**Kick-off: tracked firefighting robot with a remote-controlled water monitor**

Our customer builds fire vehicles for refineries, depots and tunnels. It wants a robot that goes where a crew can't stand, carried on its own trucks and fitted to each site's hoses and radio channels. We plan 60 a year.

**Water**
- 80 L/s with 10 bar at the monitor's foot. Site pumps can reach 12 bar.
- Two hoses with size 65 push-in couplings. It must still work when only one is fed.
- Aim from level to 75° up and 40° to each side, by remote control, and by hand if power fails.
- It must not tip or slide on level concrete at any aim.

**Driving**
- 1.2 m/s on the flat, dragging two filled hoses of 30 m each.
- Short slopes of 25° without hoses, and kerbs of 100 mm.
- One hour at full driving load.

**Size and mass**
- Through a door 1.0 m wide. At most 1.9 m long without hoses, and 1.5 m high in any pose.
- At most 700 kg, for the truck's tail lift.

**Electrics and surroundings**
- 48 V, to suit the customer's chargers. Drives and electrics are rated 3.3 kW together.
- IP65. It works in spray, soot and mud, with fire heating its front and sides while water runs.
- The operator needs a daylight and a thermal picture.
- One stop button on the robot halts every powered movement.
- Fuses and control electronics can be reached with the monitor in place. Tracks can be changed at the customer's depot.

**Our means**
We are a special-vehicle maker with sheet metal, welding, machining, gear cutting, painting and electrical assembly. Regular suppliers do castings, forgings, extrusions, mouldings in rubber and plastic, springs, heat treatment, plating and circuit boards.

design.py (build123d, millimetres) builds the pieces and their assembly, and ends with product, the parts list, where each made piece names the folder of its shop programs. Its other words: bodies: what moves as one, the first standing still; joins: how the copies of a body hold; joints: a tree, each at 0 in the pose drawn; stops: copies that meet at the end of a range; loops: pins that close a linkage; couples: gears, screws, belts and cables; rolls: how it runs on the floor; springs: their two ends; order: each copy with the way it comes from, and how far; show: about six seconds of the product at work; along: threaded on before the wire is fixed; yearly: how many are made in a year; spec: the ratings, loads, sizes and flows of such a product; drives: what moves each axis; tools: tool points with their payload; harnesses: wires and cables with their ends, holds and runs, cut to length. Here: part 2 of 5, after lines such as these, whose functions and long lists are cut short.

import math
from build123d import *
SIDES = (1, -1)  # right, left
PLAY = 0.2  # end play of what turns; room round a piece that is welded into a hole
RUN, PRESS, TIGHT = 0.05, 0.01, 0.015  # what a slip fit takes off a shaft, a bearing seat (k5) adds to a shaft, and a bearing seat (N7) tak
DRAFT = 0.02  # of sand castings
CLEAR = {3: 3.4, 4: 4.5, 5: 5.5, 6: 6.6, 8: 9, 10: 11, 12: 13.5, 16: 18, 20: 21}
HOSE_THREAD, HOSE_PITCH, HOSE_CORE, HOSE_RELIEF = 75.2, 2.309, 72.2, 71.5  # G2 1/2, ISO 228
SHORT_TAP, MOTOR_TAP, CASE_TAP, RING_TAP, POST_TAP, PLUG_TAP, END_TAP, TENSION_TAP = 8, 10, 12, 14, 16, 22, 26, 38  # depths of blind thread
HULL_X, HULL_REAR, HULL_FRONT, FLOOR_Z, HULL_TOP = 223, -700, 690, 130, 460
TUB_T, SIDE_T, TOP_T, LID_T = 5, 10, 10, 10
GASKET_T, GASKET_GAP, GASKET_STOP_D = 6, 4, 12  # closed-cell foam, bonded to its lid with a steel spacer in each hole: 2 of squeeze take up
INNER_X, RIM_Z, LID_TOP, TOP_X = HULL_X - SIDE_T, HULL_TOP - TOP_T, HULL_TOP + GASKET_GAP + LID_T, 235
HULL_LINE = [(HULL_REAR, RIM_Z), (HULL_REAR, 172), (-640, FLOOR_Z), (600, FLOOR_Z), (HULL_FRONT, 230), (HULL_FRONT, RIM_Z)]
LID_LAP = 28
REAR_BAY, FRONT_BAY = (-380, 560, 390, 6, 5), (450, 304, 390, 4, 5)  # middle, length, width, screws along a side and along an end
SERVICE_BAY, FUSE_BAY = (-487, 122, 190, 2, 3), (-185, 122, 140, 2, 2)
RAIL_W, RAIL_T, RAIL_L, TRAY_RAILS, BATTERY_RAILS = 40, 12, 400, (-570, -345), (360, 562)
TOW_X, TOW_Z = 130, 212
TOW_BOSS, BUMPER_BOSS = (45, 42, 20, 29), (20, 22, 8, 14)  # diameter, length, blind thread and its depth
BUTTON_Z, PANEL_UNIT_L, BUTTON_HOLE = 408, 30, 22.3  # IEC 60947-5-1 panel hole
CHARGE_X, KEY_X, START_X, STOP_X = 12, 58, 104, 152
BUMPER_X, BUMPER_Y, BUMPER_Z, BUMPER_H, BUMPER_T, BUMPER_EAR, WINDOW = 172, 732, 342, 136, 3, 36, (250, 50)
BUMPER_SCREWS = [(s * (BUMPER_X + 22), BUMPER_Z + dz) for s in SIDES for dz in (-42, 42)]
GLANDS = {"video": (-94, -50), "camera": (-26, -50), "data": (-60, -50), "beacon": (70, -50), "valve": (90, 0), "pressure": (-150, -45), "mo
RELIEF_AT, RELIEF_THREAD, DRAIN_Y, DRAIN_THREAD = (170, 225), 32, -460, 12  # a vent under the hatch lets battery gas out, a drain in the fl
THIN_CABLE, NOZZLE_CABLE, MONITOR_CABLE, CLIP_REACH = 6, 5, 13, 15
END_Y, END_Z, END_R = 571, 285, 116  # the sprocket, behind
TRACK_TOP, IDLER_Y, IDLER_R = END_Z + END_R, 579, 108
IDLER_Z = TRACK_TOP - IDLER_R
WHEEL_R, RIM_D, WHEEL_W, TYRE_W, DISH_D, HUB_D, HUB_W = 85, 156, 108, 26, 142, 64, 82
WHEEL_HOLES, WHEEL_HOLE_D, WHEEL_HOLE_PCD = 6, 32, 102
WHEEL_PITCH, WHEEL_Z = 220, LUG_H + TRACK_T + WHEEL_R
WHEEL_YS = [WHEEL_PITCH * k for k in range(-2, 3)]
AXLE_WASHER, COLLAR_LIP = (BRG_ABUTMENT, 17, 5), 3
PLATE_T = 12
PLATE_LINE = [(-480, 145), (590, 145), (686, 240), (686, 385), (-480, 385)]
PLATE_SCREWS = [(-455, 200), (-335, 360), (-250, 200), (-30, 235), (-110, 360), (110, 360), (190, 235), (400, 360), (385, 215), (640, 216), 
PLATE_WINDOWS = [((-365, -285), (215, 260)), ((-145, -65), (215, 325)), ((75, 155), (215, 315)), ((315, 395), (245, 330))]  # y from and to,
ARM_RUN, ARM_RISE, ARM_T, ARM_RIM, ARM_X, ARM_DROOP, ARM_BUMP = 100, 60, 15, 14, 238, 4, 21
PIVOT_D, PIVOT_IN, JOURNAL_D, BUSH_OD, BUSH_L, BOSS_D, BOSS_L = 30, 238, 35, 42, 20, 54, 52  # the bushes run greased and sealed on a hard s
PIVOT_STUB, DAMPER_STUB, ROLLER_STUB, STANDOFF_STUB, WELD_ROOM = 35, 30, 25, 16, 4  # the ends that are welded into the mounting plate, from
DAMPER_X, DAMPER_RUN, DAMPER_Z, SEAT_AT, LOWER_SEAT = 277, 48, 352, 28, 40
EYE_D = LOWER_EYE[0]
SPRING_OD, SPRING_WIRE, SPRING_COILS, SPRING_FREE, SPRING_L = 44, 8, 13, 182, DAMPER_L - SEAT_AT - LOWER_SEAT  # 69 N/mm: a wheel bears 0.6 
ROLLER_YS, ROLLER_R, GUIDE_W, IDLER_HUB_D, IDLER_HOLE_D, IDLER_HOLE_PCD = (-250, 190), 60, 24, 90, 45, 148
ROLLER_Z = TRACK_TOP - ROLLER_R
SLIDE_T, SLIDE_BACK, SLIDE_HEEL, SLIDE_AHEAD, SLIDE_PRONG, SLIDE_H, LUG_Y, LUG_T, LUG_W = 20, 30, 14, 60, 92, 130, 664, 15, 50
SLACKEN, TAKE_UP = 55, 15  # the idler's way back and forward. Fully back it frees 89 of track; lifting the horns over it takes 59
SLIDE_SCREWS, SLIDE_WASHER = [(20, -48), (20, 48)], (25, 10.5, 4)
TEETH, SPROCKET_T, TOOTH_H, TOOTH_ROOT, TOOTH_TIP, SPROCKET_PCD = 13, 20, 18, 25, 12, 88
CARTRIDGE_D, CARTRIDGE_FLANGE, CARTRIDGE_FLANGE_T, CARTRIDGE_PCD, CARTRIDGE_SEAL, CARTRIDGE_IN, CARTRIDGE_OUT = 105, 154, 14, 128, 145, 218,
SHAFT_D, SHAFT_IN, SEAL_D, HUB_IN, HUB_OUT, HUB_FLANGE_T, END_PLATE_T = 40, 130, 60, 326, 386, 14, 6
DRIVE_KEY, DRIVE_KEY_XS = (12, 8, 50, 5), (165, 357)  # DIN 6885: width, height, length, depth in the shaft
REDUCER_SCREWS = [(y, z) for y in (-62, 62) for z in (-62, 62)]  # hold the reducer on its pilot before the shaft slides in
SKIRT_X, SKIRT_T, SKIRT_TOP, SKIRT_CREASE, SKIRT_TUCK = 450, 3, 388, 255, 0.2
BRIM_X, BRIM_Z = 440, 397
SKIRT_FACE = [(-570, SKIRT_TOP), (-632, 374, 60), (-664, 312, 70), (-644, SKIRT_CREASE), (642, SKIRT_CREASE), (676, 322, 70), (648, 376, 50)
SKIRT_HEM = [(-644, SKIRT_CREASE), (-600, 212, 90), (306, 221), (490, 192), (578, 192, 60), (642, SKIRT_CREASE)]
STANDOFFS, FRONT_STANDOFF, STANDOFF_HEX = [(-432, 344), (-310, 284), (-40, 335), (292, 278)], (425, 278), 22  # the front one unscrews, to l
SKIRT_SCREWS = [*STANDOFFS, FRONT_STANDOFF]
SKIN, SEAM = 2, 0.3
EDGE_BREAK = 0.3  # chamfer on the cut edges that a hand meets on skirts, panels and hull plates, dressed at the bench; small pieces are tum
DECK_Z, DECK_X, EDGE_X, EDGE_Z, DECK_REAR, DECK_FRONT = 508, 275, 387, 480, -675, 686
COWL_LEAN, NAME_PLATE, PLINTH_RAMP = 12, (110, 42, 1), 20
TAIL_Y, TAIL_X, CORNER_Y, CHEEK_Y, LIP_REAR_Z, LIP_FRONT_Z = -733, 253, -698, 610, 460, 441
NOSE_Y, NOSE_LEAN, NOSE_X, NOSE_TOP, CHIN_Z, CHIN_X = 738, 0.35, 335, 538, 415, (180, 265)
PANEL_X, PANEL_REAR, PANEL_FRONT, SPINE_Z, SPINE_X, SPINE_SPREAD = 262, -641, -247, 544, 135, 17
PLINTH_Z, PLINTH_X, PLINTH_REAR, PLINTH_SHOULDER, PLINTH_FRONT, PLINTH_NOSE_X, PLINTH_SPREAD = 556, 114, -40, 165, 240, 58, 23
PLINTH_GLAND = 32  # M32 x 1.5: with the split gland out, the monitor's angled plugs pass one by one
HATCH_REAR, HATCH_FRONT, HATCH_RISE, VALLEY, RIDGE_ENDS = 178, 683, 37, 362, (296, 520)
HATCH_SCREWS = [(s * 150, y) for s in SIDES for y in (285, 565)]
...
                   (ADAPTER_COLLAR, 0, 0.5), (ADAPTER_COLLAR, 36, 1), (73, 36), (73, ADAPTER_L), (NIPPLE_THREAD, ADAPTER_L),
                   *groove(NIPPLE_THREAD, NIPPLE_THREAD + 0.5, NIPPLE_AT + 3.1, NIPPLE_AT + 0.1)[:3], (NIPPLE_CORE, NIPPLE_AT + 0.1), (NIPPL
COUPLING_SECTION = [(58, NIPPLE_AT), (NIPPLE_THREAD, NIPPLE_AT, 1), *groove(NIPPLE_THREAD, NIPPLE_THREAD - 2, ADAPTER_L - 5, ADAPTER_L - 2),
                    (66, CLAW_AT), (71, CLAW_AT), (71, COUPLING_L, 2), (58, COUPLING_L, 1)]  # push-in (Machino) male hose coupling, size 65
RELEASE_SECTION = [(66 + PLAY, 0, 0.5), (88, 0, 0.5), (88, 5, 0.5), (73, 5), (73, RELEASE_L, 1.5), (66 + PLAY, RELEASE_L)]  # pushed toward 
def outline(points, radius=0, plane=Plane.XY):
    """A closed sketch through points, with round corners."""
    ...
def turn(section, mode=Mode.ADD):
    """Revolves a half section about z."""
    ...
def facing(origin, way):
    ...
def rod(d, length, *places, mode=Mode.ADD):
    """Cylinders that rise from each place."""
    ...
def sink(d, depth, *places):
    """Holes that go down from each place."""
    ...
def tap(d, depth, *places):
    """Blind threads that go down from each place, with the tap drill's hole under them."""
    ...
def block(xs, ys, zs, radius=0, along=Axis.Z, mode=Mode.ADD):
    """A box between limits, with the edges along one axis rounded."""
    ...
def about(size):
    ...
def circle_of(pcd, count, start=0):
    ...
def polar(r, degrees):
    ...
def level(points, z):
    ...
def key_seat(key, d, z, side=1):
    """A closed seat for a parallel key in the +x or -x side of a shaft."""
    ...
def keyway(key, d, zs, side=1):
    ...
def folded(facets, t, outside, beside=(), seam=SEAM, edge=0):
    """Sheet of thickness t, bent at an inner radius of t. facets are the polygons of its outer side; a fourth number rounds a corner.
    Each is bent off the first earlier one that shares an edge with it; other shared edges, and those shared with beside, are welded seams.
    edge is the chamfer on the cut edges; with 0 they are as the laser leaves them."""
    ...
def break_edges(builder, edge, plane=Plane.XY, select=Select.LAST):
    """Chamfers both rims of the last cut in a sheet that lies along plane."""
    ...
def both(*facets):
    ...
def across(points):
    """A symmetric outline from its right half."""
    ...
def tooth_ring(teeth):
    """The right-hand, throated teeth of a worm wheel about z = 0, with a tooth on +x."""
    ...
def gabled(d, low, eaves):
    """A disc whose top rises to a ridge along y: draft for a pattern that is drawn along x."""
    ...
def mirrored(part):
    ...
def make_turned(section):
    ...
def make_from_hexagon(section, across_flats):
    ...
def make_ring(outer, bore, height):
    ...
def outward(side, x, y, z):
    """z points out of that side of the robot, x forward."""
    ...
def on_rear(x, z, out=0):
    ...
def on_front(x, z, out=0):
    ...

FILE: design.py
def gable(x, y):
    """A point of the hatch's pitched top."""
    return x, y, DECK_Z + SKIN + HATCH_RISE * (1 - abs(x) / PANEL_X)


def lid_screws(bay):
    middle, length, width, along, abreast = bay
    x, y = (width + LID_LAP) / 2, (length + LID_LAP) / 2
    spread = lambda count: [2 * k / (count - 1) - 1 for k in range(count)]
    return [(s * x, middle + y * k) for s in SIDES for k in spread(along)] + [(x * k, middle + s * y) for s in SIDES for k in spread(abreast)[1:-1]]


def unit_ears(name):
    """The two screws of a unit on the tray, at the ends of its longer side, or of its width for the contactor."""
    width, length = UNITS[name][:2]
    return [(s * (width / 2 + 7), 0) if width > length or name == "Contactor" else (0, s * (length / 2 + 7)) for s in SIDES]


def on_unit(name, x, y, z, copy=0):
    at = UNITS[name][3][copy]
    return at[0] + x, at[1] + y, TRAY_Z + z


def stud(name, index, copy=0):
    return on_unit(name, *STUDS[name][index], UNITS[name][2], copy)


def lift(z):
    return Pos(0, 0, z)


OVER = Rot(180, 0, 0)
GABLE_SLOPE = math.degrees(math.atan2(HATCH_RISE, PANEL_X))
HATCH_SEATS = [Pos(gable(x, y)) * Rot(0, 0, 0 if x > 0 else 180) * Rot(0, GABLE_SLOPE, 0) for x, y in HATCH_SCREWS]
HATCH_POST_L = (gable(*HATCH_SCREWS[0])[2] - LID_TOP) / math.cos(math.radians(GABLE_SLOPE)) - SKIN
HIP_SLOPE = HATCH_RISE / (RIDGE_ENDS[1] - VALLEY)
HANDLE = Pos(0, HANDLE_Y, DECK_Z + SKIN + HIP_SLOPE * (HANDLE_Y - VALLEY)) * Rot(math.degrees(math.atan(HIP_SLOPE)), 0, 0)
UNIT_SCREWS = [(x + dx, y + dy) for name, unit in UNITS.items() for x, y in unit[3] for dx, dy in unit_ears(name)]
FUSE_OUT, CONTACTOR_IN = stud("Fuse block", 1)[:2], stud("Contactor", 2)[:2]
SLIDE_SLOTS = [(y + (SLACKEN - TAKE_UP) / 2, z) for y, z in SLIDE_SCREWS]
TRAY_POSTS = [(s * TRAY_POST_X, y) for s in SIDES for y in TRAY_RAILS]
BEACON_SCREWS = circle_of(BEACON_PCD, 4, 45)
COLUMN_POSTS, PANEL_NUTS = [(s * FOOT_X, COLUMN_Y + y) for s in SIDES for y in FOOT_YS], [(x, BEACON_Y + y) for x, y in BEACON_SCREWS]
PAD_SCREWS = [polar(PAD_PCD / 2, a) for a in PAD_ANGLES]
Y_MOUTHS = [Pos(s * Y_MOUTH_X, 0, Y_MOUTH_L) * Rot(0, s * Y_SPLAY, 0) for s in SIDES]
CLAPPER_SEAT, DRIP_SEAT = facing((0, -CLAPPER_BOSS, CLAPPER_AT), (0, -1, 0)), facing((0, -DRIP_BOSS, DRIP_AT), (0, -1, 0))  # under the Y
VALVE_SCREWS = circle_of(VALVE_PCD, 4, 45)
SPANNER_SEATS = [facing((s * ADAPTER_COLLAR / 2, 0, SPANNER_HOLE[2]), (s, 0, 0)) for s in SIDES]
BOSS_NIPPLE = facing((BOSS_D / 2, 0, BOSS_L / 2), (1, 0, 0))
SLEW = Pos(0, MONITOR_Y, 0)
FLANGE_HOLES = circle_of(FLANGE_PCD, 8, 22.5)
GREASE_SEAT, WEEP_SEAT = (facing((-BODY_D / 2, 0, z), (-1, 0, 0)) for z in (WORM_Z, GALLERY_Z + GALLERY_H / 2))
SOCKET = Pos(0, PIVOT_AHEAD, PIVOT_Z) * Rot(ELEVATION_MAX / 2 - 90, 0, 0)  # the ring on the monitor body, aimed at half elevation
GAUGE = SOCKET * Pos(0, -GAUGE_OUT, -GAUGE_BACK) * Rot(90, 0, 0)
SLEW_WORM = Plane((SLEW_CENTRES, 0, WORM_Z), x_dir=(1, 0, 0), z_dir=(0, 1, 0)).location
BODY_CLIP = Pos(0, -CLIP_R, CLIP_Z) * Rot(90 - CLIP_LEAN, 0, 0)
CLIP_EYE = facing((-CLIP_REACH, 0, MONITOR_CABLE / 2 + 2), (0, 1, 0))
BARREL_CLIP, BARREL_EYE = outward(1, OUTLET_FLAT, 0, OUTLET_TIE_Z), facing((7, 0, NOZZLE_CABLE / 2 + 3.5), (0, 1, 0))
DRUM_SEATS = [Rot(0, 0, 30 + 60 * k) * facing((DRUM_BAND[0] / 2, 0, DRUM_SCREW_Z), (1, 0, 0)) for k in range(6)]
PIN_SEATS = [Pos(s * CROSS_PIN_X, 0, PIN_FACE) for s in SIDES]
RING_SCREWS = [polar(RING_PCD / 2, s * a) for s in SIDES for a in range(30, 180, 40)]
NOZZLE_LOCK = facing((0, HOSE_THREAD / 2, NOZZLE_LOCK_Z), (0, 1, 0))
COVER_SCREWS = circle_of(COVER_PCD, 6)[1:]
CASE = Plane((-RING_FLAT, 0, 0), x_dir=(0, 0, -1), z_dir=(-1, 0, 0)).location  # on the ring
CASE_WORM = Plane((LIFT_CENTRES, 0, CASE_T / 2), x_dir=(1, 0, 0), z_dir=(0, -1, 0)).location  # in the gear case


# Hull

def make_hull_tub():
    with BuildPart() as tub:
        strips = [across([(INNER_X, *a), (INNER_X, *b)]) for a, b in zip(HULL_LINE, HULL_LINE[1:])]
        add(folded([strips[k] for k in (2, 1, 0, 3, 4)], TUB_T, (0, 0, -1)))
        sink(PIPE_D + 2 * PLAY, TUB_T, on_rear(0, PIPE_Z))
        sink(BUTTON_HOLE, TUB_T, *[on_rear(x, BUTTON_Z) for x in (CHARGE_X, KEY_X, START_X, STOP_X)], on_front(0, BUMPER_Z))
        sink(CLEAR[20], TUB_T, *[on_rear(s * TOW_X, TOW_Z) for s in SIDES])
        sink(CLEAR[8], TUB_T, *[on_front(x, z) for x, z in BUMPER_SCREWS])
        rod(WELL_D + 2 * PLAY, TUB_T, (0, WELL_Y, FLOOR_Z), mode=CUT)
        rod(DRAIN_THREAD, TUB_T, (0, DRAIN_Y, FLOOR_Z), mode=CUT)  # M12 x 1.5
    return tub.part


def make_hull_side(edge=EDGE_BREAK):
    with BuildPart() as side:
        extrude(outline(HULL_LINE), SIDE_T)
        fillet(side.edges().filter_by(Axis.Z).filter_by_position(Axis.Y, FLOOR_Z, RIM_Z - 1), 2 * TUB_T)
        break_edges(side, edge, select=Select.ALL)
        rod(CARTRIDGE_D, SIDE_T, (-END_Y, END_Z), mode=CUT)
        rod(CLEAR[10], SIDE_T, *[(y - END_Y, z + END_Z) for y, z in circle_of(CARTRIDGE_PCD, 6)], mode=CUT)
        rod(CLEAR[8], SIDE_T, *[(y - END_Y, z + END_Z) for y, z in REDUCER_SCREWS], mode=CUT)
        rod(10, SIDE_T, *PLATE_SCREWS, mode=CUT)
    return side.part


def over_bay(bay, lap, zs, radius, mode):
    middle, length, width = bay[:3]
    block(about(width + 2 * lap), (middle - length / 2 - lap, middle + length / 2 + lap), zs, radius, mode=mode)


def open_bay(bay, thickness):
    over_bay(bay, 0, (0, thickness), 10, CUT)
    rod(8, thickness, *lid_screws(bay), mode=CUT)


def make_hull_top():
    with BuildPart() as top:
        block((-TOP_X, TOP_X), (HULL_REAR, HULL_FRONT), (0, TOP_T), 8)
        for bay in (REAR_BAY, FRONT_BAY):
            open_bay(bay, TOP_T)
        rod(PIPE_D + 2 * PLAY, TOP_T, (0, MONITOR_Y), mode=CUT)
        rod(POST_STUD, TOP_T, *DECK_POSTS, mode=CUT)
        rod(20, TOP_T, *GLANDS.values(), mode=CUT)  # M20 x 1.5 glands
        rod(RELIEF_THREAD, TOP_T, RELIEF_AT, mode=CUT)  # M32 x 1.5
    return top.part


def lid_blank(bay, thickness=LID_T, hole=CLEAR[8]):
    over_bay(bay, LID_LAP, (0, thickness), 14, Mode.ADD)
    rod(hole, thickness, *lid_screws(bay), mode=CUT)


def make_rear_lid():
    with BuildPart() as lid:
        lid_blank(REAR_BAY)
        for bay in (SERVICE_BAY, FUSE_BAY):
            open_bay(bay, LID_T)
        rod(POST_STUD, LID_T, *LID_POSTS, *COLUMN_POSTS, mode=CUT)
    return lid.part


def make_front_lid():
    with BuildPart() as lid:
        lid_blank(FRONT_BAY)
    return lid.part


def make_service_lid():
    with BuildPart() as lid:
        lid_blank(SERVICE_BAY)
        rod(POST_STUD, LID_T, *PANEL_POSTS, mode=CUT)
    return lid.part


def make_fuse_lid():
    with BuildPart() as lid:
        lid_blank(FUSE_BAY)
        rod(POST_STUD, LID_T, *SPINE_POSTS, mode=CUT)
    return lid.part


def make_rear_gasket(bay=REAR_BAY):
    with BuildPart() as gasket:
        lid_blank(bay, GASKET_T, GASKET_STOP_D)
        over_bay(bay, 0, (0, GASKET_T), 10, CUT)
    return gasket.part


def make_front_gasket():
    return make_rear_gasket(FRONT_BAY)


def make_service_gasket():
    return make_rear_gasket(SERVICE_BAY)


def make_fuse_gasket():
    return make_rear_gasket(FUSE_BAY)


def make_floor_rail():
    with BuildPart() as rail:
        Box(RAIL_L, RAIL_W, RAIL_T, align=UP)
        rod(8, RAIL_T, *[(s * x, 0) for s in SIDES for x in (TRAY_POST_X, BATTERY_SCREW_X)], mode=CUT)
    return rail.part


def make_blind_boss(d, length, thread, depth):
    with BuildPart() as boss:
        turn(boss_section(d, length))
        tap(thread, depth, (0, 0))
    return boss.part


def make_tow_boss():
    return make_blind_boss(*TOW_BOSS)


def make_bumper_boss():
    return make_blind_boss(*BUMPER_BOSS)


def make_thread_cap():
    return make_turned(THREAD_CAP_SECTION)


def make_deck_bearer():
    tip, under = EDGE_X - 8, DECK_Z - SKIN
    drop = (tip - DECK_X + 1) * (DECK_Z - EDGE_Z) / (EDGE_X - DECK_X)
    with BuildPart() as bearer:
        extrude(outline([(HULL_X, 400), (TOP_X, 400), (DECK_X, 452), (tip, 468), (tip, under - drop), (DECK_X - 1, under), (TOP_X, under), (TOP_X, RIM_Z), (HULL_X, RIM_Z)]), RIB_T)
    return bearer.part


def make_bumper(edge=EDGE_BREAK):
    low, high = BUMPER_Z - BUMPER_H / 2, BUMPER_Z + BUMPER_H / 2
    ear_y = HULL_FRONT + BUMPER_T
    plan = [(BUMPER_X, BUMPER_Y), (BUMPER_X, ear_y), (BUMPER_X + BUMPER_EAR, ear_y)]
    with BuildPart() as bumper:
        face = across([(*plan[0], low), (*plan[0], high)])
        chin = across([(*plan[0], low), (BUMPER_X - 30, ear_y + 2, low - 24)])
        add(folded([face, chin, *both(*[[(*a, low), (*a, high), (*b, high), (*b, low)] for a, b in zip(plan, plan[1:])])], BUMPER_T, (0, 1, 0), edge=edge))
        block(about(WINDOW[0]), (BUMPER_Y - BUMPER_T, BUMPER_Y), (BUMPER_Z - WINDOW[1] / 2, BUMPER_Z + WINDOW[1] / 2), 8, Axis.Y, CUT)
        break_edges(bumper, edge, Plane.XZ)
        rod(CLEAR[8], BUMPER_T, *[on_front(x, z) for x, z in BUMPER_SCREWS], mode=CUT)
    return bumper.part


# Running gear

def make_mounting_plate(edge=EDGE_BREAK):
    with BuildPart() as plate:
        extrude(outline(PLATE_LINE, 15), PLATE_T)
        break_edges(plate, edge)
        rod(CLEAR[10], PLATE_T, *PLATE_SCREWS, mode=CUT)
        rod(PIVOT_STUB + PLAY, PLATE_T, *[(y + ARM_RUN, WHEEL_Z + ARM_RISE) for y in WHEEL_YS], mode=CUT)
        rod(DAMPER_STUB + PLAY, PLATE_T, *[(y + DAMPER_RUN, DAMPER_Z) for y in WHEEL_YS], mode=CUT)
        rod(ROLLER_STUB + PLAY, PLATE_T, *[(y, ROLLER_Z) for y in ROLLER_YS], mode=CUT)
        rod(STANDOFF_STUB + PLAY, PLATE_T, *STANDOFFS, mode=CUT)
        rod(STANDOFF_STUB, PLATE_T, FRONT_STANDOFF, mode=CUT)  # M16 x 1.5
        rod(10, PLATE_T, *[(IDLER_Y + y, IDLER_Z + z) for y, z in SLIDE_SCREWS], mode=CUT)
        for ys, zs in PLATE_WINDOWS:
            block(ys, zs, (0, PLATE_T), 15, mode=CUT)
    return plate.part


def make_swing_arm():
    length, big, small = math.hypot(ARM_RUN, ARM_RISE), BOSS_D / 2 + ARM_RIM, EYE_D / 2 + ARM_RIM
    lean = math.degrees(math.acos((big - small) / length))
    a, b = Vector(polar(big, lean)), Vector(polar(small, lean)) + Vector(length, 0)
    with BuildPart() as arm:
        with BuildSketch():
            with BuildLine():
                Line(a, b)
                ThreePointArc(b, (length + small, 0), (b.X, -b.Y))
                Line((b.X, -b.Y), (a.X, -a.Y))
                ThreePointArc((a.X, -a.Y), (-big, 0), a)
            make_face()
        extrude(amount=ARM_T, dir=(0, 0, 1))
        rod(BOSS_D + PLAY, ARM_T, mode=CUT)
        rod(EYE_D + PLAY, ARM_T, (length, 0), mode=CUT)
    return arm.part


def make_arm_boss():
    with BuildPart() as boss:
        turn(BOSS_SECTION)
        sink(6, SHORT_TAP, BOSS_NIPPLE)
    return boss.part


def make_pivot_sleeve():
    return make_turned(PIVOT_SLEEVE_SECTION)


def make_wheel_axle():
    return make_turned(AXLE_SECTION)


def make_axle_collar():
    return make_turned(COLLAR_SECTION)


def make_bearing_spacer():
    return make_turned(SPACER_SECTION)


def make_axle_washer():
    return make_ring(*AXLE_WASHER)


def make_road_wheel():
    with BuildPart() as wheel:
        turn(WHEEL_SECTION)
        with PolarLocations(WHEEL_HOLE_PCD / 2, WHEEL_HOLES):
            Hole(WHEEL_HOLE_D / 2)
    return wheel.part


def make_tyre():
    with BuildPart() as tyre:
        turn([(RIM_D, 0), (2 * WHEEL_R, 0, 1.5), (2 * WHEEL_R, TYRE_W, 1.5), (RIM_D, TYRE_W)])
    return tyre.part


def make_spring():
    return make_ring(SPRING_OD, SPRING_OD - 2 * SPRING_WIRE, SPRING_L)


def make_pivot_pin():
    return make_turned(PIVOT_SECTION)


def make_damper_pin():
    with BuildPart() as pin:
        turn(DAMPER_PIN_SECTION)
        tap(10, PLUG_TAP, (0, 0, PIN_OUT - 1))
    return pin.part


def make_roller_stub():
    return make_turned(ROLLER_STUB_SECTION)


def make_return_roller():
    return make_turned(ROLLER_SECTION)


def make_idler():
    with BuildPart() as idler:
        turn(IDLER_SECTION)
        with PolarLocations(IDLER_HOLE_PCD / 2, WHEEL_HOLES):
            Hole(IDLER_HOLE_D / 2)
    return idler.part


def make_idler_axle():
    return make_turned(IDLER_AXLE_SECTION)


def slide_blank():
    """A fork: its prongs pass the tension lug, its heel clears the last damper pin."""
    half = [(-SLIDE_BACK, SLIDE_BACK - SLIDE_HEEL), (-SLIDE_HEEL, 2 * (SLIDE_BACK - SLIDE_HEEL)), (-SLIDE_HEEL, SLIDE_H / 2),
            (SLIDE_PRONG, SLIDE_H / 2), (SLIDE_PRONG, LUG_W / 2 + 7), (SLIDE_AHEAD, LUG_W / 2 + 7)]
    with BuildPart() as blank:
        extrude(outline([*half, *[(x, -y) for x, y in half[::-1]]], 8), SLIDE_T)
        rod(30 + PLAY, SLIDE_T, mode=CUT)
    return blank.part


def make_idler_slide():
    with BuildPart() as slide:
        add(slide_blank())
        with BuildSketch():
            with Locations(*SLIDE_SLOTS):
                SlotCenterToCenter(SLACKEN + TAKE_UP, CLEAR[10])
        extrude(amount=SLIDE_T, mode=CUT)
        tap(10, TENSION_TAP, facing((SLIDE_AHEAD, 0, SLIDE_T / 2), (1, 0, 0)))
    return slide.part


def make_tension_lug():
    with BuildPart() as lug:
        block((-SLIDE_T / 2, SLIDE_T / 2 + 6), about(LUG_W), (0, LUG_T))
        rod(CLEAR[10], LUG_T, mode=CUT)
    return lug.part


def make_cartridge():
    with BuildPart() as cartridge:
        turn(CARTRIDGE_SECTION)
        rod(CLEAR[10], CARTRIDGE_FLANGE_T, *level(circle_of(CARTRIDGE_PCD, 6), HULL_X), mode=CUT)
    return cartridge.part


def make_drive_shaft():
    with BuildPart() as shaft:
        turn(SHAFT_SECTION)
        for x in DRIVE_KEY_XS:
            key_seat(DRIVE_KEY, SHAFT_D, x)
        tap(12, END_TAP, (0, 0, HUB_OUT - 1))
    return shaft.part


def make_sprocket_hub():
    with BuildPart() as hub:
        turn(HUB_SECTION)
        keyway(DRIVE_KEY, SHAFT_D, (HUB_IN, HUB_OUT))
        sink(10, HUB_FLANGE_T, *level(circle_of(SPROCKET_PCD, 6, 30), SPROCKET_X))
    return hub.part


def make_sprocket():
    flare = (TOOTH_ROOT - TOOTH_TIP) / 2 / TOOTH_H
    with BuildPart() as sprocket:
        with BuildSketch():
            Circle(END_R)
            with PolarLocations(0, TEETH):
                Polygon(*across([(TOOTH_ROOT / 2 + 3 * flare, END_R - 3), (TOOTH_TIP / 2, END_R + TOOTH_H)]), align=None)
        extrude(amount=SPROCKET_T)
        rod(HUB_D, SPROCKET_T, mode=CUT)
        rod(CLEAR[10], SPROCKET_T, *circle_of(SPROCKET_PCD, 6, 30), mode=CUT)
        rod(36, SPROCKET_T, *circle_of(156, 6), mode=CUT)
    return sprocket.part


def make_end_plate():
    return make_ring(58, CLEAR[12], END_PLATE_T)

def make_post(name):
    height, socket = POSTS[name]
    with BuildPart() as post:
        add(make_from_hexagon(post_section(height), POST_HEX))
        tap(socket, POST_TAP, (0, 0, height))
    return post.part


def make_skirt_standoff():
    with BuildPart() as standoff:
        turn(STANDOFF_SECTION)
        tap(6, POST_TAP, (0, 0, STANDOFF_END))
    return standoff.part


def make_front_standoff():
    with BuildPart() as standoff:
        add(make_from_hexagon(FRONT_STANDOFF_SECTION, STANDOFF_HEX))
        tap(6, POST_TAP, (0, 0, STANDOFF_END))
    return standoff.part


def make_column_post():
    return make_post("Column post")


def make_panel_post():
    return make_post("Panel post")


def make_deck_post():
    return make_post("Deck post")


def make_lid_post():
    return make_post("Lid post")


def make_tray_post():
    return make_post("Tray post")


def make_right_skirt(edge=EDGE_BREAK):
    face = [(SKIRT_X, *p) for p in SKIRT_FACE]
    hem = [(SKIRT_X - SKIRT_TUCK * (SKIRT_CREASE - p[1]), *p) for p in SKIRT_HEM]
    brim = [face[0], face[-1], (BRIM_X, face[-1][1] - 12, BRIM_Z), (BRIM_X, face[0][1] + 12, BRIM_Z)]
    with BuildPart() as skirt:
        add(folded([face, hem, brim], SKIRT_T, (1, 0, 0), edge=edge))
        sink(CLEAR[6], SKIRT_T, *[outward(1, SKIRT_X, y, z) for y, z in SKIRT_SCREWS])
    return skirt.part


def make_left_skirt(edge=EDGE_BREAK):
    return mirrored(make_right_skirt(edge))


# Deck

def on_nose(x, z):
    return x, NOSE_Y - NOSE_LEAN * (z - CHIN_Z), z


TOP_REAR, TOP_FRONT = (DECK_X, DECK_REAR, DECK_Z), (DECK_X, DECK_FRONT, DECK_Z)
EDGE_TAIL, EDGE_CORNER, EDGE_CHEEK = (TAIL_X, TAIL_Y, EDGE_Z), (EDGE_X, CORNER_Y, EDGE_Z), (EDGE_X, CHEEK_Y, EDGE_Z)
NOSE_CORNER = on_nose(NOSE_X, DECK_Z - (DECK_Z - EDGE_Z) * (NOSE_X - DECK_X) / (EDGE_X - DECK_X))
NOSE_FOOT = on_nose(EDGE_X - (EDGE_X - NOSE_X) * (on_nose(0, LIP_FRONT_Z)[1] - CHEEK_Y) / (NOSE_CORNER[1] - CHEEK_Y), LIP_FRONT_Z)
SHOULDER = [TOP_REAR, EDGE_CORNER, EDGE_CHEEK, NOSE_CORNER, TOP_FRONT]
CHEEK = [EDGE_CHEEK, (EDGE_X, CHEEK_Y, LIP_FRONT_Z), NOSE_FOOT, NOSE_CORNER]
NOSE_FACE = across([on_nose(0, NOSE_TOP), NOSE_CORNER, NOSE_FOOT, on_nose(CHIN_X[1], LIP_FRONT_Z + 6), on_nose(CHIN_X[0], CHIN_Z)])
HEM_TAIL, HEM_CORNER = (TAIL_X, TAIL_Y, LIP_REAR_Z), (EDGE_X, CORNER_Y, LIP_REAR_Z)
SIDE_LIP, CORNER, CORNER_LIP = [EDGE_CORNER, HEM_CORNER, CHEEK[1], EDGE_CHEEK], [TOP_REAR, EDGE_TAIL, EDGE_CORNER], [EDGE_TAIL, HEM_TAIL, HEM_CORNER, EDGE_CORNER]


def make_deck(edge=EDGE_BREAK):
    top = across([TOP_REAR, TOP_FRONT, (DECK_X - 20, DECK_FRONT - 18, DECK_Z)])
    with BuildPart() as deck:
        add(folded([top, *both(SHOULDER)], SKIN, (0, 0, 1), beside=[across([TOP_REAR, EDGE_TAIL]), *both(CORNER, SIDE_LIP, CHEEK)], seam=2 * RUN, edge=edge))
        under = Plane.XY.offset(DECK_Z - SKIN)  # service openings under the panels
        extrude(outline(across([(250, -606), (250, -280), (127, -280), (127, -110), (110, -60), (110, 165), (60, 220)]), 10, under), SKIN, mode=CUT)
        over_bay(FRONT_BAY, LID_LAP + 3, (DECK_Z - SKIN, DECK_Z), 10, CUT)
        for side in SIDES:
            block([side * x for x in HAND_HOLE[0]], HAND_HOLE[1], (DECK_Z - SKIN, DECK_Z), 10, mode=CUT)
        sink(CLEAR[8], SKIN, *level(DECK_POSTS + LID_POSTS, DECK_Z))
        sink(CLINCH_HOLE, SKIN, *level(PANEL_SCREWS, DECK_Z))
        sink(16.3, SKIN, *[(s * AERIAL_X, AERIAL_Y, DECK_Z) for s in SIDES])
    return deck.part


def make_right_valance(edge=EDGE_BREAK):
    with BuildPart() as valance:
        add(folded([SIDE_LIP, CHEEK], SKIN, (1, 0, 0), beside=[SHOULDER, CORNER_LIP, NOSE_FACE], seam=2 * RUN, edge=edge))
        sink(JET_HOLE, SKIN, outward(1, EDGE_X, JET_Y, JET_Z))
    return valance.part


def make_left_valance(edge=EDGE_BREAK):
    return mirrored(make_right_valance(edge))


def make_tail(edge=EDGE_BREAK):
    with BuildPart() as tail:
        add(folded([across([TOP_REAR, EDGE_TAIL]), across([EDGE_TAIL, HEM_TAIL]), *both(CORNER, CORNER_LIP)], SKIN, (0, 0, 1),
                   beside=[across([TOP_REAR, TOP_FRONT]), *both(SHOULDER, SIDE_LIP)], seam=2 * RUN, edge=edge))
    return tail.part


def make_nose(edge=EDGE_BREAK):
    peak = NOSE_FACE[0]
    ridge = (0, *tuple(Vector(TOP_FRONT) - (Vector(NOSE_CORNER) - Vector(peak)) * (DECK_X / NOSE_X))[1:])
    with BuildPart() as nose:
        add(folded([NOSE_FACE, *both([peak, NOSE_CORNER, TOP_FRONT, ridge])], SKIN, (0, 1, 0), beside=both(SHOULDER, CHEEK), edge=edge))
    return nose.part


FOOT_Z = DECK_Z + 1  # outer edge of a sloping wall that stands on the deck


def on_cowl(z):
    """A place on the leaning back of the tail cowl."""
    return Pos(0, TAIL_Y - SKIN - SEAM + (z - EDGE_Z - 1) * math.tan(math.radians(COWL_LEAN)), z) * Rot(90 - COWL_LEAN, 0, 0)


def make_tail_cowl(edge=EDGE_BREAK):
    front, rear, foot = PANEL_REAR - 1, on_cowl(SPINE_Z).position.Y, SPINE_X + SPINE_SPREAD
    wall = lambda y, z: (SPINE_X + SPINE_SPREAD * (SPINE_Z - z) / (SPINE_Z - FOOT_Z), y, z)
    heel = wall(on_cowl(EDGE_Z + 1).position.Y, EDGE_Z + 1)
    with BuildPart() as cowl:
        add(folded([across([wall(rear, SPINE_Z), wall(front, SPINE_Z)]), across([wall(rear, SPINE_Z), heel]),
                    *both([wall(rear, SPINE_Z), wall(front, SPINE_Z), (foot, front, FOOT_Z), (foot, DECK_REAR, FOOT_Z), heel])], SKIN, (0, 0, 1), edge=edge))
    return cowl.part


def make_name_plate():
    with BuildPart() as plate:
        block(about(NAME_PLATE[0]), about(NAME_PLATE[1]), (0, NAME_PLATE[2]), 3)
    return plate.part


def make_rear_panel(edge=EDGE_BREAK):
    line = [(SPINE_X, SPINE_Z), (SPINE_X + SPINE_SPREAD, DECK_Z + SKIN), (PANEL_X, DECK_Z + SKIN)]
    strip = lambda a, b: [(a[0], PANEL_REAR, a[1]), (a[0], PANEL_FRONT, a[1]), (b[0], PANEL_FRONT, b[1]), (b[0], PANEL_REAR, b[1])]
    with BuildPart() as panel:
        add(folded([strip(line[0], (-SPINE_X, SPINE_Z)), *both(strip(*line[:2]), strip(*line[1:]))], SKIN, (0, 0, 1), edge=edge))
        with BuildSketch(Plane.XY.offset(DECK_Z)):
            for side in SIDES:
                with Locations(*[(side * VENT_X, VENT_Y + k * VENT_PITCH) for k in range(VENTS)]):
                    SlotOverall(*VENT, rotation=side * VENT_SLANT)
        extrude(amount=SKIN, mode=CUT)
        break_edges(panel, edge)
        rod(CLEAR[6], SKIN, *level(PANEL_SCREWS, DECK_Z), mode=CUT)
        sink(CLINCH_HOLE, SKIN, *level(PANEL_NUTS, SPINE_Z))
        sink(CLEAR[6], SKIN, *level(PANEL_POSTS, SPINE_Z))
        sink(CABLE_HOLE, SKIN, (0, BEACON_Y, SPINE_Z))
        block(about(COLUMN_W + 2 * COLUMN_GAP), (COLUMN_Y - COLUMN_L / 2 - COLUMN_GAP, PANEL_FRONT + 10), (DECK_Z, SPINE_Z), 4, mode=CUT)
    return panel.part


def make_spine(edge=EDGE_BREAK):
    rear, front = PANEL_FRONT + 2 * RUN, PLINTH_REAR - 1
    narrow = PLINTH_X + PLINTH_SPREAD - SPINE_SPREAD
    ridge = [(SPINE_X, rear, SPINE_Z), (narrow, front, SPINE_Z)]
    with BuildPart() as spine:
        tongue = [(COLUMN_W / 2 + COLUMN_GAP - SEAM, y, SPINE_Z) for y in (COLUMN_Y + COLUMN_L / 2 + 1, rear)]
        add(folded([across([*tongue, *ridge]), *both([*ridge, *[(x + SPINE_SPREAD, y, FOOT_Z) for x, y, _ in ridge[::-1]]])], SKIN, (0, 0, 1), edge=edge))
        sink(CLEAR[6], SKIN, *level(SPINE_POSTS, SPINE_Z))
    return spine.part


def make_side_panel(edge=EDGE_BREAK):
    rear, front, inner = PANEL_FRONT + SEAM, HATCH_REAR - 1, PLINTH_X + PLINTH_SPREAD + 1
    with BuildPart() as panel:
        extrude(outline([(SPINE_X + SPINE_SPREAD + 1, rear), (PANEL_X, rear), (PANEL_X, front), (inner, front), (inner, PLINTH_REAR)]), SKIN)
        break_edges(panel, edge)
        rod(CLEAR[8], SKIN, *DECK_POSTS[:2], mode=CUT)
    return panel.part


def make_plinth(edge=EDGE_BREAK):
    top = level([(PLINTH_X, PLINTH_REAR + PLINTH_RAMP), (PLINTH_X, PLINTH_SHOULDER), (PLINTH_NOSE_X, PLINTH_FRONT)], PLINTH_Z)
    slant = math.atan2(PLINTH_X - PLINTH_NOSE_X, PLINTH_FRONT - PLINTH_SHOULDER)
    foot = level([(PLINTH_X + PLINTH_SPREAD, PLINTH_REAR), (PLINTH_X + PLINTH_SPREAD, PLINTH_SHOULDER + PLINTH_SPREAD * math.tan(slant / 2)),
                  (PLINTH_NOSE_X + PLINTH_SPREAD * math.tan(math.pi / 4 - slant / 2), PLINTH_FRONT + PLINTH_SPREAD)], FOOT_Z)
    with BuildPart() as plinth:
        knee = (PLINTH_X + PLINTH_SPREAD * (PLINTH_Z - SPINE_Z) / (PLINTH_Z - FOOT_Z), PLINTH_REAR, SPINE_Z)
        walls = both([top[0], top[1], foot[1], foot[0], knee], [top[1], top[2], foot[2], foot[1]])
        add(folded([across(top), *walls, across([top[2], foot[2]]), across([top[0], knee])], SKIN, (0, 0, 1), edge=edge))
        sink(FLANGE_D + 4, SKIN, (0, MONITOR_Y, PLINTH_Z))
        sink(PLINTH_GLAND + 0.3, SKIN, (*GLANDS["monitor"], PLINTH_Z))
    return plinth.part


EAVES = [gable(PANEL_X, y) for y in (HATCH_REAR, VALLEY, HATCH_FRONT)]
RIDGE = [gable(0, y) for y in (PLINTH_FRONT + 9, *RIDGE_ENDS, HATCH_FRONT - 12)]
REAR_HIP, FRONT_HIP = (across([peak, EAVES[1]]) for peak in RIDGE[1:3])


def make_hatch(edge=EDGE_BREAK):
    with BuildPart() as hatch:
        add(folded([FRONT_HIP, *both([EAVES[1], EAVES[2], RIDGE[3], RIDGE[2]])], SKIN, (0, 0, 1), beside=[REAR_HIP], seam=2 * RUN, edge=edge))
        sink(CLEAR[6], SKIN, *HATCH_SEATS[1::2], *[HANDLE * Pos(s * HANDLE_SPAN / 2, 0) for s in SIDES])
    return hatch.part


def make_hatch_hood(edge=EDGE_BREAK):
    notch = [gable(PLINTH_NOSE_X + 10, PLINTH_FRONT + 13), gable(PLINTH_X - 12, HATCH_REAR + 34)]
    roof, flap = [EAVES[0], EAVES[1], RIDGE[1], RIDGE[0], *notch], [EAVES[0], notch[1], (PLINTH_X + PLINTH_SPREAD, HATCH_REAR, DECK_Z + SKIN)]
    with BuildPart() as hood:
        add(folded([REAR_HIP, *both(roof, flap)], SKIN, (0, 0, 1), beside=[FRONT_HIP], seam=2 * RUN, edge=edge))
        sink(CLEAR[6], SKIN, *HATCH_SEATS[::2])
    return hood.part


def make_hatch_post():
    with BuildPart() as post:
        Cylinder(HATCH_POST_D / 2, HATCH_POST_L + 5, align=DOWN)
        split(bisect_by=Plane(lift(-HATCH_POST_L) * Rot(0, -GABLE_SLOPE, 0)))
        tap(6, POST_TAP, (0, 0))
    return post.part


def make_column_half(edge=EDGE_BREAK):
    x, y, height = COLUMN_W / 2, COLUMN_L / 2, COLUMN_TOP - COLUMN_T - SPINE_Z
    plan = [(x, -y), (x, y), (-x, y), (-x, -y), (x, -y)]
    walls = [[(*a, 0), (*b, 0), (*b, height), (*a, height)] for a, b in zip(plan, plan[1:])]
    with BuildPart() as half:
        add(folded(walls[:2], COLUMN_T, (1, 0, 0), beside=walls[2:], seam=RUN, edge=edge))
        sink(CLEAR[5], COLUMN_T, *[outward(1, x, at, COLUMN_SCREW_Z) for at in COLUMN_SCREW_YS])
    return half.part


def make_column_cap():
    x, y = COLUMN_W / 2 + CAP_LAP, COLUMN_L / 2 + CAP_LAP
    plan = across([(x, -y), (x, y)])
    with BuildPart() as cap:
        add(folded([level(plan, 0), *[[(*a, 0), (*b, 0), (*b, -CAP_H), (*a, -CAP_H)] for a, b in zip(plan, plan[1:] + plan[:1])]], COLUMN_T, (0, 0, 1)))
        sink(CLINCH_HOLE, COLUMN_T, *CAMERA_SCREWS)
        sink(CABLE_HOLE, COLUMN_T, (0, 0))
        sink(MAST_JET_THREAD + 0.5, COLUMN_T, *MAST_JETS)
    return cap.part


def make_column_foot():
    x, y = COLUMN_W / 2 - COLUMN_T - PLAY, FOOT_L / 2
    with BuildPart() as foot:
        add(folded([[(FOOT_TOE, -y, 0, 6), (x, -y, 0), (x, y, 0), (FOOT_TOE, y, 0, 6)], [(x, -y, 0), (x, y, 0), (x, y, FOOT_H, 6), (x, -y, FOOT_H, 6)]], FOOT_T, (0, 0, -1)))
        sink(5, FOOT_T, *[outward(1, x, at, COLUMN_SCREW_Z) for at in COLUMN_SCREW_YS])
        with BuildSketch():
            with Locations(*[(FOOT_X, at) for at in FOOT_YS]):
                SlotCenterToCenter(FOOT_SLOT, CLEAR[8])
        extrude(amount=FOOT_T, mode=CUT)
    return foot.part


# Waterway

MAIN_PIPE_L, RISER_L = MONITOR_Y - ELBOW_R - HULL_REAR + PAD_SOCKET, RISER_TOP - PIPE_Z - ELBOW_R
BRANCH_AT = MONITOR_Y - ELBOW_R - WELL_Y


def make_main_pipe():
    with BuildPart() as pipe:
        add(make_ring(PIPE_D, PIPE_D - 2 * PIPE_WALL, MAIN_PIPE_L))
        rod(BRANCH_BORE, PIPE_D, facing((0, 0, BRANCH_AT), (1, 0, 0)), mode=CUT)
    return pipe.part


def make_well_tube():
    return make_ring(WELL_D, WELL_D - 2 * PIPE_WALL, WELL_Z - FLOOR_Z)


def make_well_roof():
    with BuildPart() as roof:
        rod(WELL_D, WELL_ROOF_T)
        rod(BRANCH_D + PLAY, WELL_ROOF_T, mode=CUT)
        rod(10, WELL_ROOF_T, *VALVE_SCREWS, mode=CUT)
        rod(20, WELL_ROOF_T, WELL_GLAND, mode=CUT)  # M20 x 1.5
    return roof.part


def make_riser():
    with BuildPart() as riser:
        add(make_ring(PIPE_D, PIPE_D - 2 * PIPE_WALL, RISER_L))
        sink(SPRAY_SOCKET_D, 10, *[facing((s * PIPE_D / 2, 0, SPRAY_Z - PIPE_Z - ELBOW_R), (s, 0, 0)) for s in SIDES])
    return riser.part


def make_riser_flange():
    with BuildPart() as flange:
        turn(RISER_FLANGE_SECTION)
        rod(16, FLANGE_T, *FLANGE_HOLES, mode=CUT)
    return flange.part


def make_pedestal_rib():
    height, inner = FLANGE_Z - FLANGE_T - HULL_TOP, PIPE_D / 2
    with BuildPart() as rib:
        extrude(outline([(inner, 0), (FLANGE_D / 2 + 12, 0), (FLANGE_D / 2 - 6, height), (inner, height)]), RIB_T)
    return rib.part


def make_inlet_pad():
    with BuildPart() as pad:
        turn(PAD_SECTION)
        rod(8, PAD_T, *PAD_SCREWS, mode=CUT)
    return pad.part


def y_shape(wall=0):
    """The Y's belly, its two branches and the bosses for clapper pin and drain; with wall, the room inside."""
    with BuildPart() as shape:
        for k, (at, width, height) in enumerate(Y_ROWS):
            with BuildSketch(Plane.XY.offset(at - wall * (k == len(Y_ROWS) - 1) - wall / 2 * (k == len(Y_ROWS) - 2))):
                Ellipse(width / 2 - wall + 0.01, height / 2 - wall)
        loft()
        for mouth in Y_MOUTHS:
            rod(Y_THROAT if wall else Y_BRANCH_D, 56, mouth * lift(-56))
        if wall:
            with Locations(*[facing((0, s * (KNUCKLE_W / 2 + 1), CLAPPER_AT), (0, s, 0)) for s in SIDES]):
                Cone(7, 9.5, CLAPPER_BOSS - KNUCKLE_W / 2, align=UP, mode=CUT)
        else:
            with Locations(CLAPPER_SEAT, DRIP_SEAT):
                Cone(Y_BOSS_D / 2 + 1, Y_BOSS_D / 2, 14, align=DOWN)
    return shape.part


def make_y_inlet():
    with BuildPart() as inlet:
        add(gabled(PAD_D, 0, Y_FLANGE_T), rotation=(0, 0, 90))
        add(y_shape())
        add(y_shape(Y_WALL), mode=CUT)
        rod(Y_BORE, Y_FLANGE_T + 1, mode=CUT)
        sink(HOSE_THREAD, Y_THREAD_L, *Y_MOUTHS)
        sink(HOSE_CORE, MOUTH_BORED, *Y_MOUTHS)
        add([at * make_turned([(0, 0), *MOUTH_SECTION, (0, -MOUTH_SEAL[1])]) for at in Y_MOUTHS], mode=CUT)
        rod(BOSS_SPOT_FACE, Y_WALL, CLAPPER_SEAT, DRIP_SEAT, mode=CUT)
        tap(8, PLUG_TAP, CLAPPER_SEAT)
        add(CLAPPER_SEAT * make_turned([(0, -CLAPPER_BORE_L - 0.3 * CLAPPER_BORE), (CLAPPER_BORE, -CLAPPER_BORE_L), (CLAPPER_BORE, 0), (0, 0)]), mode=CUT)
        sink(DRAIN_THREAD, POST_TAP, DRIP_SEAT)  # M12 x 1.5
        rod(CLEAR[8], Y_FLANGE_T, *PAD_SCREWS, mode=CUT)
        rod(Y_SPOT_FACE, Y_MOUTH_L, *level(PAD_SCREWS, Y_FLANGE_T), mode=CUT)
    return inlet.part


def clapper_blank():
    with BuildPart() as blank:
        with BuildSketch() as flap:
            with Locations((CLAPPER_ARM, 0)):
                Circle(CLAPPER_D / 2)
                Rectangle(CLAPPER_ARM + CLAPPER_T / 2, KNUCKLE_W, align=(Align.MAX, Align.CENTER))
        extrude(flap.sketch, CLAPPER_T / 2, both=True)
    return blank.part


def make_clapper():
    with BuildPart() as clapper:
        add(clapper_blank())
        sink(CLAPPER_HOLE, KNUCKLE_W, facing((0, KNUCKLE_W / 2, 0), (0, 1, 0)))
    return clapper.part


def make_inlet_adapter():
    with BuildPart() as adapter:
        turn(ADAPTER_SECTION)
        sink(*SPANNER_HOLE[:2], *SPANNER_SEATS)  # for a pin spanner
    return adapter.part


def make_hose_coupling():
    return make_turned(COUPLING_SECTION)


def make_release_ring():
    return make_turned(RELEASE_SECTION)


# Monitor

def make_base_flange():
    with BuildPart() as flange:
        turn(BASE_SECTION)
        rod(CLEAR[16], BASE_T, *FLANGE_HOLES, mode=CUT)
    return flange.part


SLEW_KEY_Z, LIFT_KEY_X = WORM_Z - 14, RING_FLAT + sum(LIFT_HUB) / 2


def make_spigot():
    with BuildPart() as spigot:
        turn(SPIGOT_SECTION)
        key_seat(SLEW_KEY, SPIGOT_D, SLEW_KEY_Z)
    return spigot.part


def make_slew_stop():
    """A fin behind the spigot, drawn in (radius, z); its finger stands in the drum's groove."""
    foot, top, (inner, outer) = FLANGE_Z + BASE_T, DRUM_Z - 2, STOP_RS
    finger = [(outer - 5, top), (outer - 5, top + STOP_DEPTH + 1), (inner + 5, top + STOP_DEPTH + 1), (inner + 5, top)]
    with BuildPart() as fin:
        extrude(outline([(SPIGOT_NECK / 2, foot), (DRUM_D / 2, foot), (FLANGE_D / 2, top - 14), (STOP_TAIL, top - 14), (STOP_TAIL - 6, top), *finger, (SPIGOT_NECK / 2, top)], 1.5), STOP_T)
    return fin.part


def stop_groove():
    """The arc under the drum's back, whose ends meet the slew stop."""
    ends = [Vector(STOP_T / 2, -r).rotate(Axis.Z, SLEW_STOP) for r in (STOP_RS[0] / 2, 2 * STOP_RS[1])]
    with BuildSketch() as arc:
        Circle(STOP_RS[1])
        Circle(STOP_RS[0], mode=CUT)
        add(outline(across([(v.X, v.Y) for v in ends])), mode=Mode.INTERSECT)
        fillet(arc.vertices(), 4)
    return arc.sketch


def make_drum():
    with BuildPart() as drum:
        turn(DRUM_SECTION)
        extrude(lift(DRUM_Z) * stop_groove(), STOP_DEPTH, dir=(0, 0, 1), mode=CUT)
        with Locations(*DRUM_SEATS):
            CounterSinkHole(CLEAR[8] / 2, DRUM_SINK / 2, depth=20, counter_sink_angle=90)
    return drum.part


def make_worm_wheel(section, teeth, key, bore, key_sides):
    low, high = min(p[1] for p in section), max(p[1] for p in section)
    under_teeth = pitch_d(teeth) - 4 * MODULE
    with BuildPart() as rim:
        add(tooth_ring(teeth))
        Cylinder(under_teeth / 2 - MODULE, 2 * GEAR_W, mode=CUT)
    with BuildPart() as wheel:
        turn([(min(d, under_teeth), *rest) for d, *rest in section])
        for side in key_sides:
            keyway(key, bore, (low, high), side)
        add(rim.part)
    return wheel.part


def make_slew_wheel():
    return make_worm_wheel(SLEW_WHEEL_SECTION, SLEW_TEETH, SLEW_KEY, SPIGOT_D, SIDES[:1])


def make_elevation_wheel():
    with BuildPart() as wheel:
        add(make_worm_wheel(LIFT_WHEEL_SECTION, LIFT_TEETH, LIFT_KEY, TRUNNION_D, SIDES))
        sink(LIFT_STOP_D, GEAR_W, (0, LIFT_STOP_R, GEAR_W / 2))
    return wheel.part


def worm_gap(d):
    """Width of the worm's groove at a diameter."""
    return WORM_LEAD / 2 + (d - WORM_D) * math.tan(math.radians(20))


def make_worm():
    start = -3.5 * WORM_LEAD  # a groove faces the wheel, on -x
    with BuildPart() as one_turn:
        with BuildLine():
            path = Helix(WORM_LEAD, WORM_LEAD, WORM_D / 2, center=(0, 0, start))
        gap = [(d / 2, start + s * worm_gap(d) / 2) for d, s in ((WORM_ROOT, -1), (WORM_TIP + 1, -1), (WORM_TIP + 1, 1), (WORM_ROOT, 1))]
        sweep(outline(gap, plane=Plane.XZ), path, is_frenet=True)
    with BuildPart() as worm:
        turn(WORM_SECTION)
        for k in range(7):
            add(lift(k * WORM_LEAD) * one_turn.part, mode=CUT)
        block(about(TANG), about(WORM_D), (WORM_FACE + 1, WORM_END), mode=CUT)
        sink(4, 12, facing((6, 0, -KNOB_PIN_AT), (1, 0, 0)))
    return worm.part


BEADS = [(BODY_D - less, GALLERY_Z + z) for less, z in ((0, -6), (8, -2.5), (1, 0), (1, 5), (12, 8), (12, 10), (5, 12), (5, 15.5), (16, BODY_NECK - GALLERY_Z))]
ELBOW_ROWS = [(lift(BODY_NECK), 116, SPIGOT_D + 4), (Pos(0, 22, 799) * Rot(-25, 0, 0), 128, 110), (SOCKET * lift(-RING_HALF - BOWL_T), 150, BOWL_BORE + 2)]  # place, outside, bore


def elbow_shape(column):
    return Solid.make_loft([Wire.make_circle(row[column] / 2, Plane(row[0] * Rot(0, 0, 90))) for row in ELBOW_ROWS])


def worm_boss(width, height, ys, radius):
    """A boss round the slew worm, drafted from the parting at x = 0."""
    reach = SLEW_CENTRES + width / 2
    with BuildPart() as boss:
        for x, grow in ((0, 2 * DRAFT * reach), (reach, 0)):
            with BuildSketch(Plane.YZ.offset(x)):
                with Locations((sum(ys) / 2, WORM_Z)):
                    Rectangle(ys[1] - ys[0] + grow, height + grow)
        loft(ruled=True)
        fillet(boss.edges().group_by(Axis.X)[-1].filter_by(lambda e: abs(e.center().Z - WORM_Z) > 1), radius)
    return boss.part

def body_shape():
    """The outside of the monitor's body: gear housing with two beads, elbow, flange for the ring, worm boss."""
    with BuildPart() as shape:
        turn([(0, BODY_Z), (BODY_PILOT, BODY_Z), (BODY_PILOT, DRUM_TOP + 1), (BODY_D, DRUM_TOP + 4), *BEADS, (0, BODY_NECK)])
        add(elbow_shape(1))
        add(SOCKET * lift(-RING_HALF) * OVER * gabled(BOWL_D, 0, BOWL_T))
        add(worm_boss(WORM_BOSS_D, WORM_BOSS_D, (-WORM_BACK - WORM_WALL, WORM_FACE - 10), 20))
        add(worm_boss(*MOTOR_PAD, (WORM_FACE - 14, WORM_FACE + 2), 8))
        rod(24, 18, GAUGE * lift(-18))
        rod(18, 18, BODY_CLIP * lift(-18))
    return shape.part


def worm_bore():
    """Seats of bearings and seal, in the worm's own place."""
    sink(WORM_TAIL_SEAT, WORM_FACE + WORM_BACK, (0, 0, WORM_FACE))
    sink(WORM_BRG[1], WORM_FACE + WORM_BACK - WORM_BRG[2], (0, 0, WORM_FACE))
    sink(WORM_RELIEF, 1, (0, 0, -WORM_BACK))
    sink(WORM_SEAL[1], 30, (0, 0, -WORM_BACK))


def make_monitor_body():
    with BuildPart() as body:
        add(body_shape())
        turn([(0, BODY_Z), (CHAMBER_D, BODY_Z), (CHAMBER_D, NECK_BRG_Z - 1), (NECK_BRG_OD + PLAY, NECK_BRG_Z - 1), (NECK_BRG_OD + PLAY, NECK_BRG_Z + 1), (NECK_BORE, NECK_BRG_Z + 1),
              (NECK_BORE, GALLERY_Z), (GALLERY_D, GALLERY_Z), (GALLERY_D, GALLERY_Z + GALLERY_H), (SWIVEL_BORE, GALLERY_Z + GALLERY_H),
              *seal_groove(SWIVEL_BORE, SWIVEL_GROOVE, SPIGOT_SEAL_Z), (SWIVEL_BORE, BODY_NECK), (0, BODY_NECK)], CUT)
        turn(seal_groove(DRUM_SOCKET, PILOT_GROOVE, PILOT_SEAL_Z), CUT)
        add(elbow_shape(2), mode=CUT)
        with Locations(SOCKET * lift(-RING_HALF)):
            sink(BOWL_BORE, BOWL_T, (0, 0))
            rod(BOWL_PILOT, BOWL_PILOT_H)
            sink(BALL_SEAL_D, BALL_SEAL_SEAT, (0, 0, BOWL_PILOT_H))
            tap(6, RING_TAP, *RING_SCREWS)
        with Locations(SLEW_WORM):
            block(*MOTOR_FACE, (WORM_FACE, WORM_FACE + 6), MOTOR_FACE_R, Axis.Z, CUT)
            worm_bore()
            tap(5, MOTOR_TAP, *level(GEARMOTOR_SCREWS, WORM_FACE))
        sink(8, 31, *DRUM_SEATS)
        sink(6, MOTOR_TAP, GREASE_SEAT)
        sink(WEEP_D, (BODY_D - GALLERY_D) / 2 + 1, WEEP_SEAT)
        sink(10, SHORT_TAP, GAUGE)  # M10 x 1
        sink(9, GAUGE_DEPTH, GAUGE)
        tap(5, SHORT_TAP, BODY_CLIP)
    return body.part


def make_trunnion_ring():
    with BuildPart() as ring:
        turn(RING_SECTION)
        Box(2 * RING_FLAT, RING_D, 2 * RING_HALF, mode=Mode.INTERSECT)
        sink(TRUNNION_BUSH, RING_D, facing((RING_FLAT, 0, 0), (1, 0, 0)))
        with Locations(*level(RING_SCREWS, RING_HALF)):
            CounterBoreHole(CLEAR[6] / 2, RING_SINK[0] / 2, RING_SINK[1])
        tap(6, CASE_TAP, *[CASE * Pos(p) for p in CASE_SCREWS])
        sink(CASE_PIN_D, CASE_TAP, *[CASE * Pos(p) for p in CASE_PINS])
    return ring.part


def make_outlet():
    with BuildPart() as outlet:
        Sphere(BALL_R, rotation=(0, 0, 90))
        turn(OUTLET_SECTION)
        turn([(0, SPIDER_AT), *OUTLET_BORE, (BALL_MOUTH, -BALL_R), (0, -BALL_R)], CUT)
        fillet(outlet.edges().sort_by(Axis.Z)[0], MOUTH_ROUND)
        block((OUTLET_FLAT, OUTLET_D), about(OUTLET_D), (OUTLET_TIE_Z - 11, OUTLET_TIE_Z + 11), mode=CUT)
        for side in SIDES:
            sink(TRUNNION_D, BALL_R - TRUNNION_IN + 0.5, facing((side * BALL_R, 0, 0), (side, 0, 0)))
            block((side * PIN_NOTCH_X, side * BALL_R), about(PIN_NOTCH_W), (PIN_FACE, BALL_R), PIN_NOTCH_R, Axis.X, CUT)
        sink(CROSS_PIN_D, PIN_DEPTH, *PIN_SEATS)
    return outlet.part


def make_trunnion():
    with BuildPart() as trunnion:
        turn(TRUNNION_SECTION)
        sink(CROSS_PIN_D, TRUNNION_D, facing((TRUNNION_D / 2, 0, CROSS_PIN_X), (1, 0, 0)))
    return trunnion.part


def make_drive_trunnion():
    with BuildPart() as trunnion:
        turn(DRIVE_TRUNNION_SECTION)
        sink(CROSS_PIN_D, TRUNNION_D, facing((TRUNNION_D / 2, 0, CROSS_PIN_X), (1, 0, 0)))
        for side in SIDES:
            key_seat(LIFT_KEY, TRUNNION_D, LIFT_KEY_X, side)
    return trunnion.part


def case_outline():
    with BuildSketch() as sketch:
        Circle(CASE_D / 2)
        near, far, back = LIFT_CENTRES - CASE_BLOCK / 2, LIFT_CENTRES + CASE_BLOCK / 2, WORM_BACK + WORM_WALL
        Polygon((0, -WORM_FACE), (far, -WORM_FACE), (far, 16 - WORM_FACE), (far - 11, 30 - WORM_FACE), (far - 11, back), (near, back), align=None)
        with Locations((0, -WORM_FACE)):
            Rectangle(CASE_D, 20, align=(Align.CENTER, Align.MAX), mode=CUT)
        fillet(sketch.vertices().filter_by(lambda v: v.X > near and v.Y > 1 - WORM_FACE), 10)
    return sketch.sketch


def make_gear_case():
    with BuildPart() as case:
        extrude(case_outline(), CASE_T)
        sink(CASE_POCKET, CASE_T - CASE_FLOOR, (0, 0, CASE_T))
        rod(TRUNNION_BUSH, CASE_FLOOR, mode=CUT)
        rod(CLEAR[6], CASE_FLOOR, *CASE_SCREWS, mode=CUT)
        rod(CASE_PIN_D, CASE_FLOOR, *CASE_PINS, mode=CUT)
        with BuildSketch(Plane.XY.offset(CASE_FLOOR)):
            SlotArc(Edge.make_circle(LIFT_STOP_R, start_angle=90 - STOP_SLOT_HALF, end_angle=90 + STOP_SLOT_HALF), STOP_SLOT_W)
        extrude(amount=STOP_SLOT_DEPTH, dir=(0, 0, -1), mode=CUT)
        tap(4, SHORT_TAP, *level(COVER_SCREWS, CASE_T))
        with Locations(CASE_WORM):
            worm_bore()
            tap(5, MOTOR_TAP, *[(y, x, WORM_FACE) for x, y in GEARMOTOR_SCREWS])
    return case.part


def make_gear_cover(thickness=COVER_T):
    with BuildPart() as cover:
        rod(CASE_D, thickness)
        block(about(CASE_D), (-CASE_D, -WORM_FACE), (0, thickness), mode=CUT)
        rod(CLEAR[4], thickness, *COVER_SCREWS, mode=CUT)
    return cover.part


def make_cover_gasket():
    with BuildPart() as gasket:
        add(make_gear_cover(COVER_GASKET_T))
        rod(CASE_POCKET, COVER_GASKET_T, mode=CUT)
    return gasket.part


def make_nozzle_body():
    with BuildPart() as nozzle:
        turn(NOZZLE_SECTION)
        block(about(BARREL_D), (-BARREL_D, -NOZZLE_FLAT), (NOZZLE_AT, BARREL_AT), mode=CUT)
        tap(5, SHORT_TAP, *[facing((x, -NOZZLE_FLAT, z), (0, -1, 0)) for x, z in ACTUATOR_SCREWS])
        rod(6, 22, NOZZLE_LOCK * lift(-2), mode=CUT)
    return nozzle.part


def flute_circle(d):
    return circle_of(d + FLUTE_D - 2 * FLUTE_DEPTH, FLUTES, 180 / FLUTES)
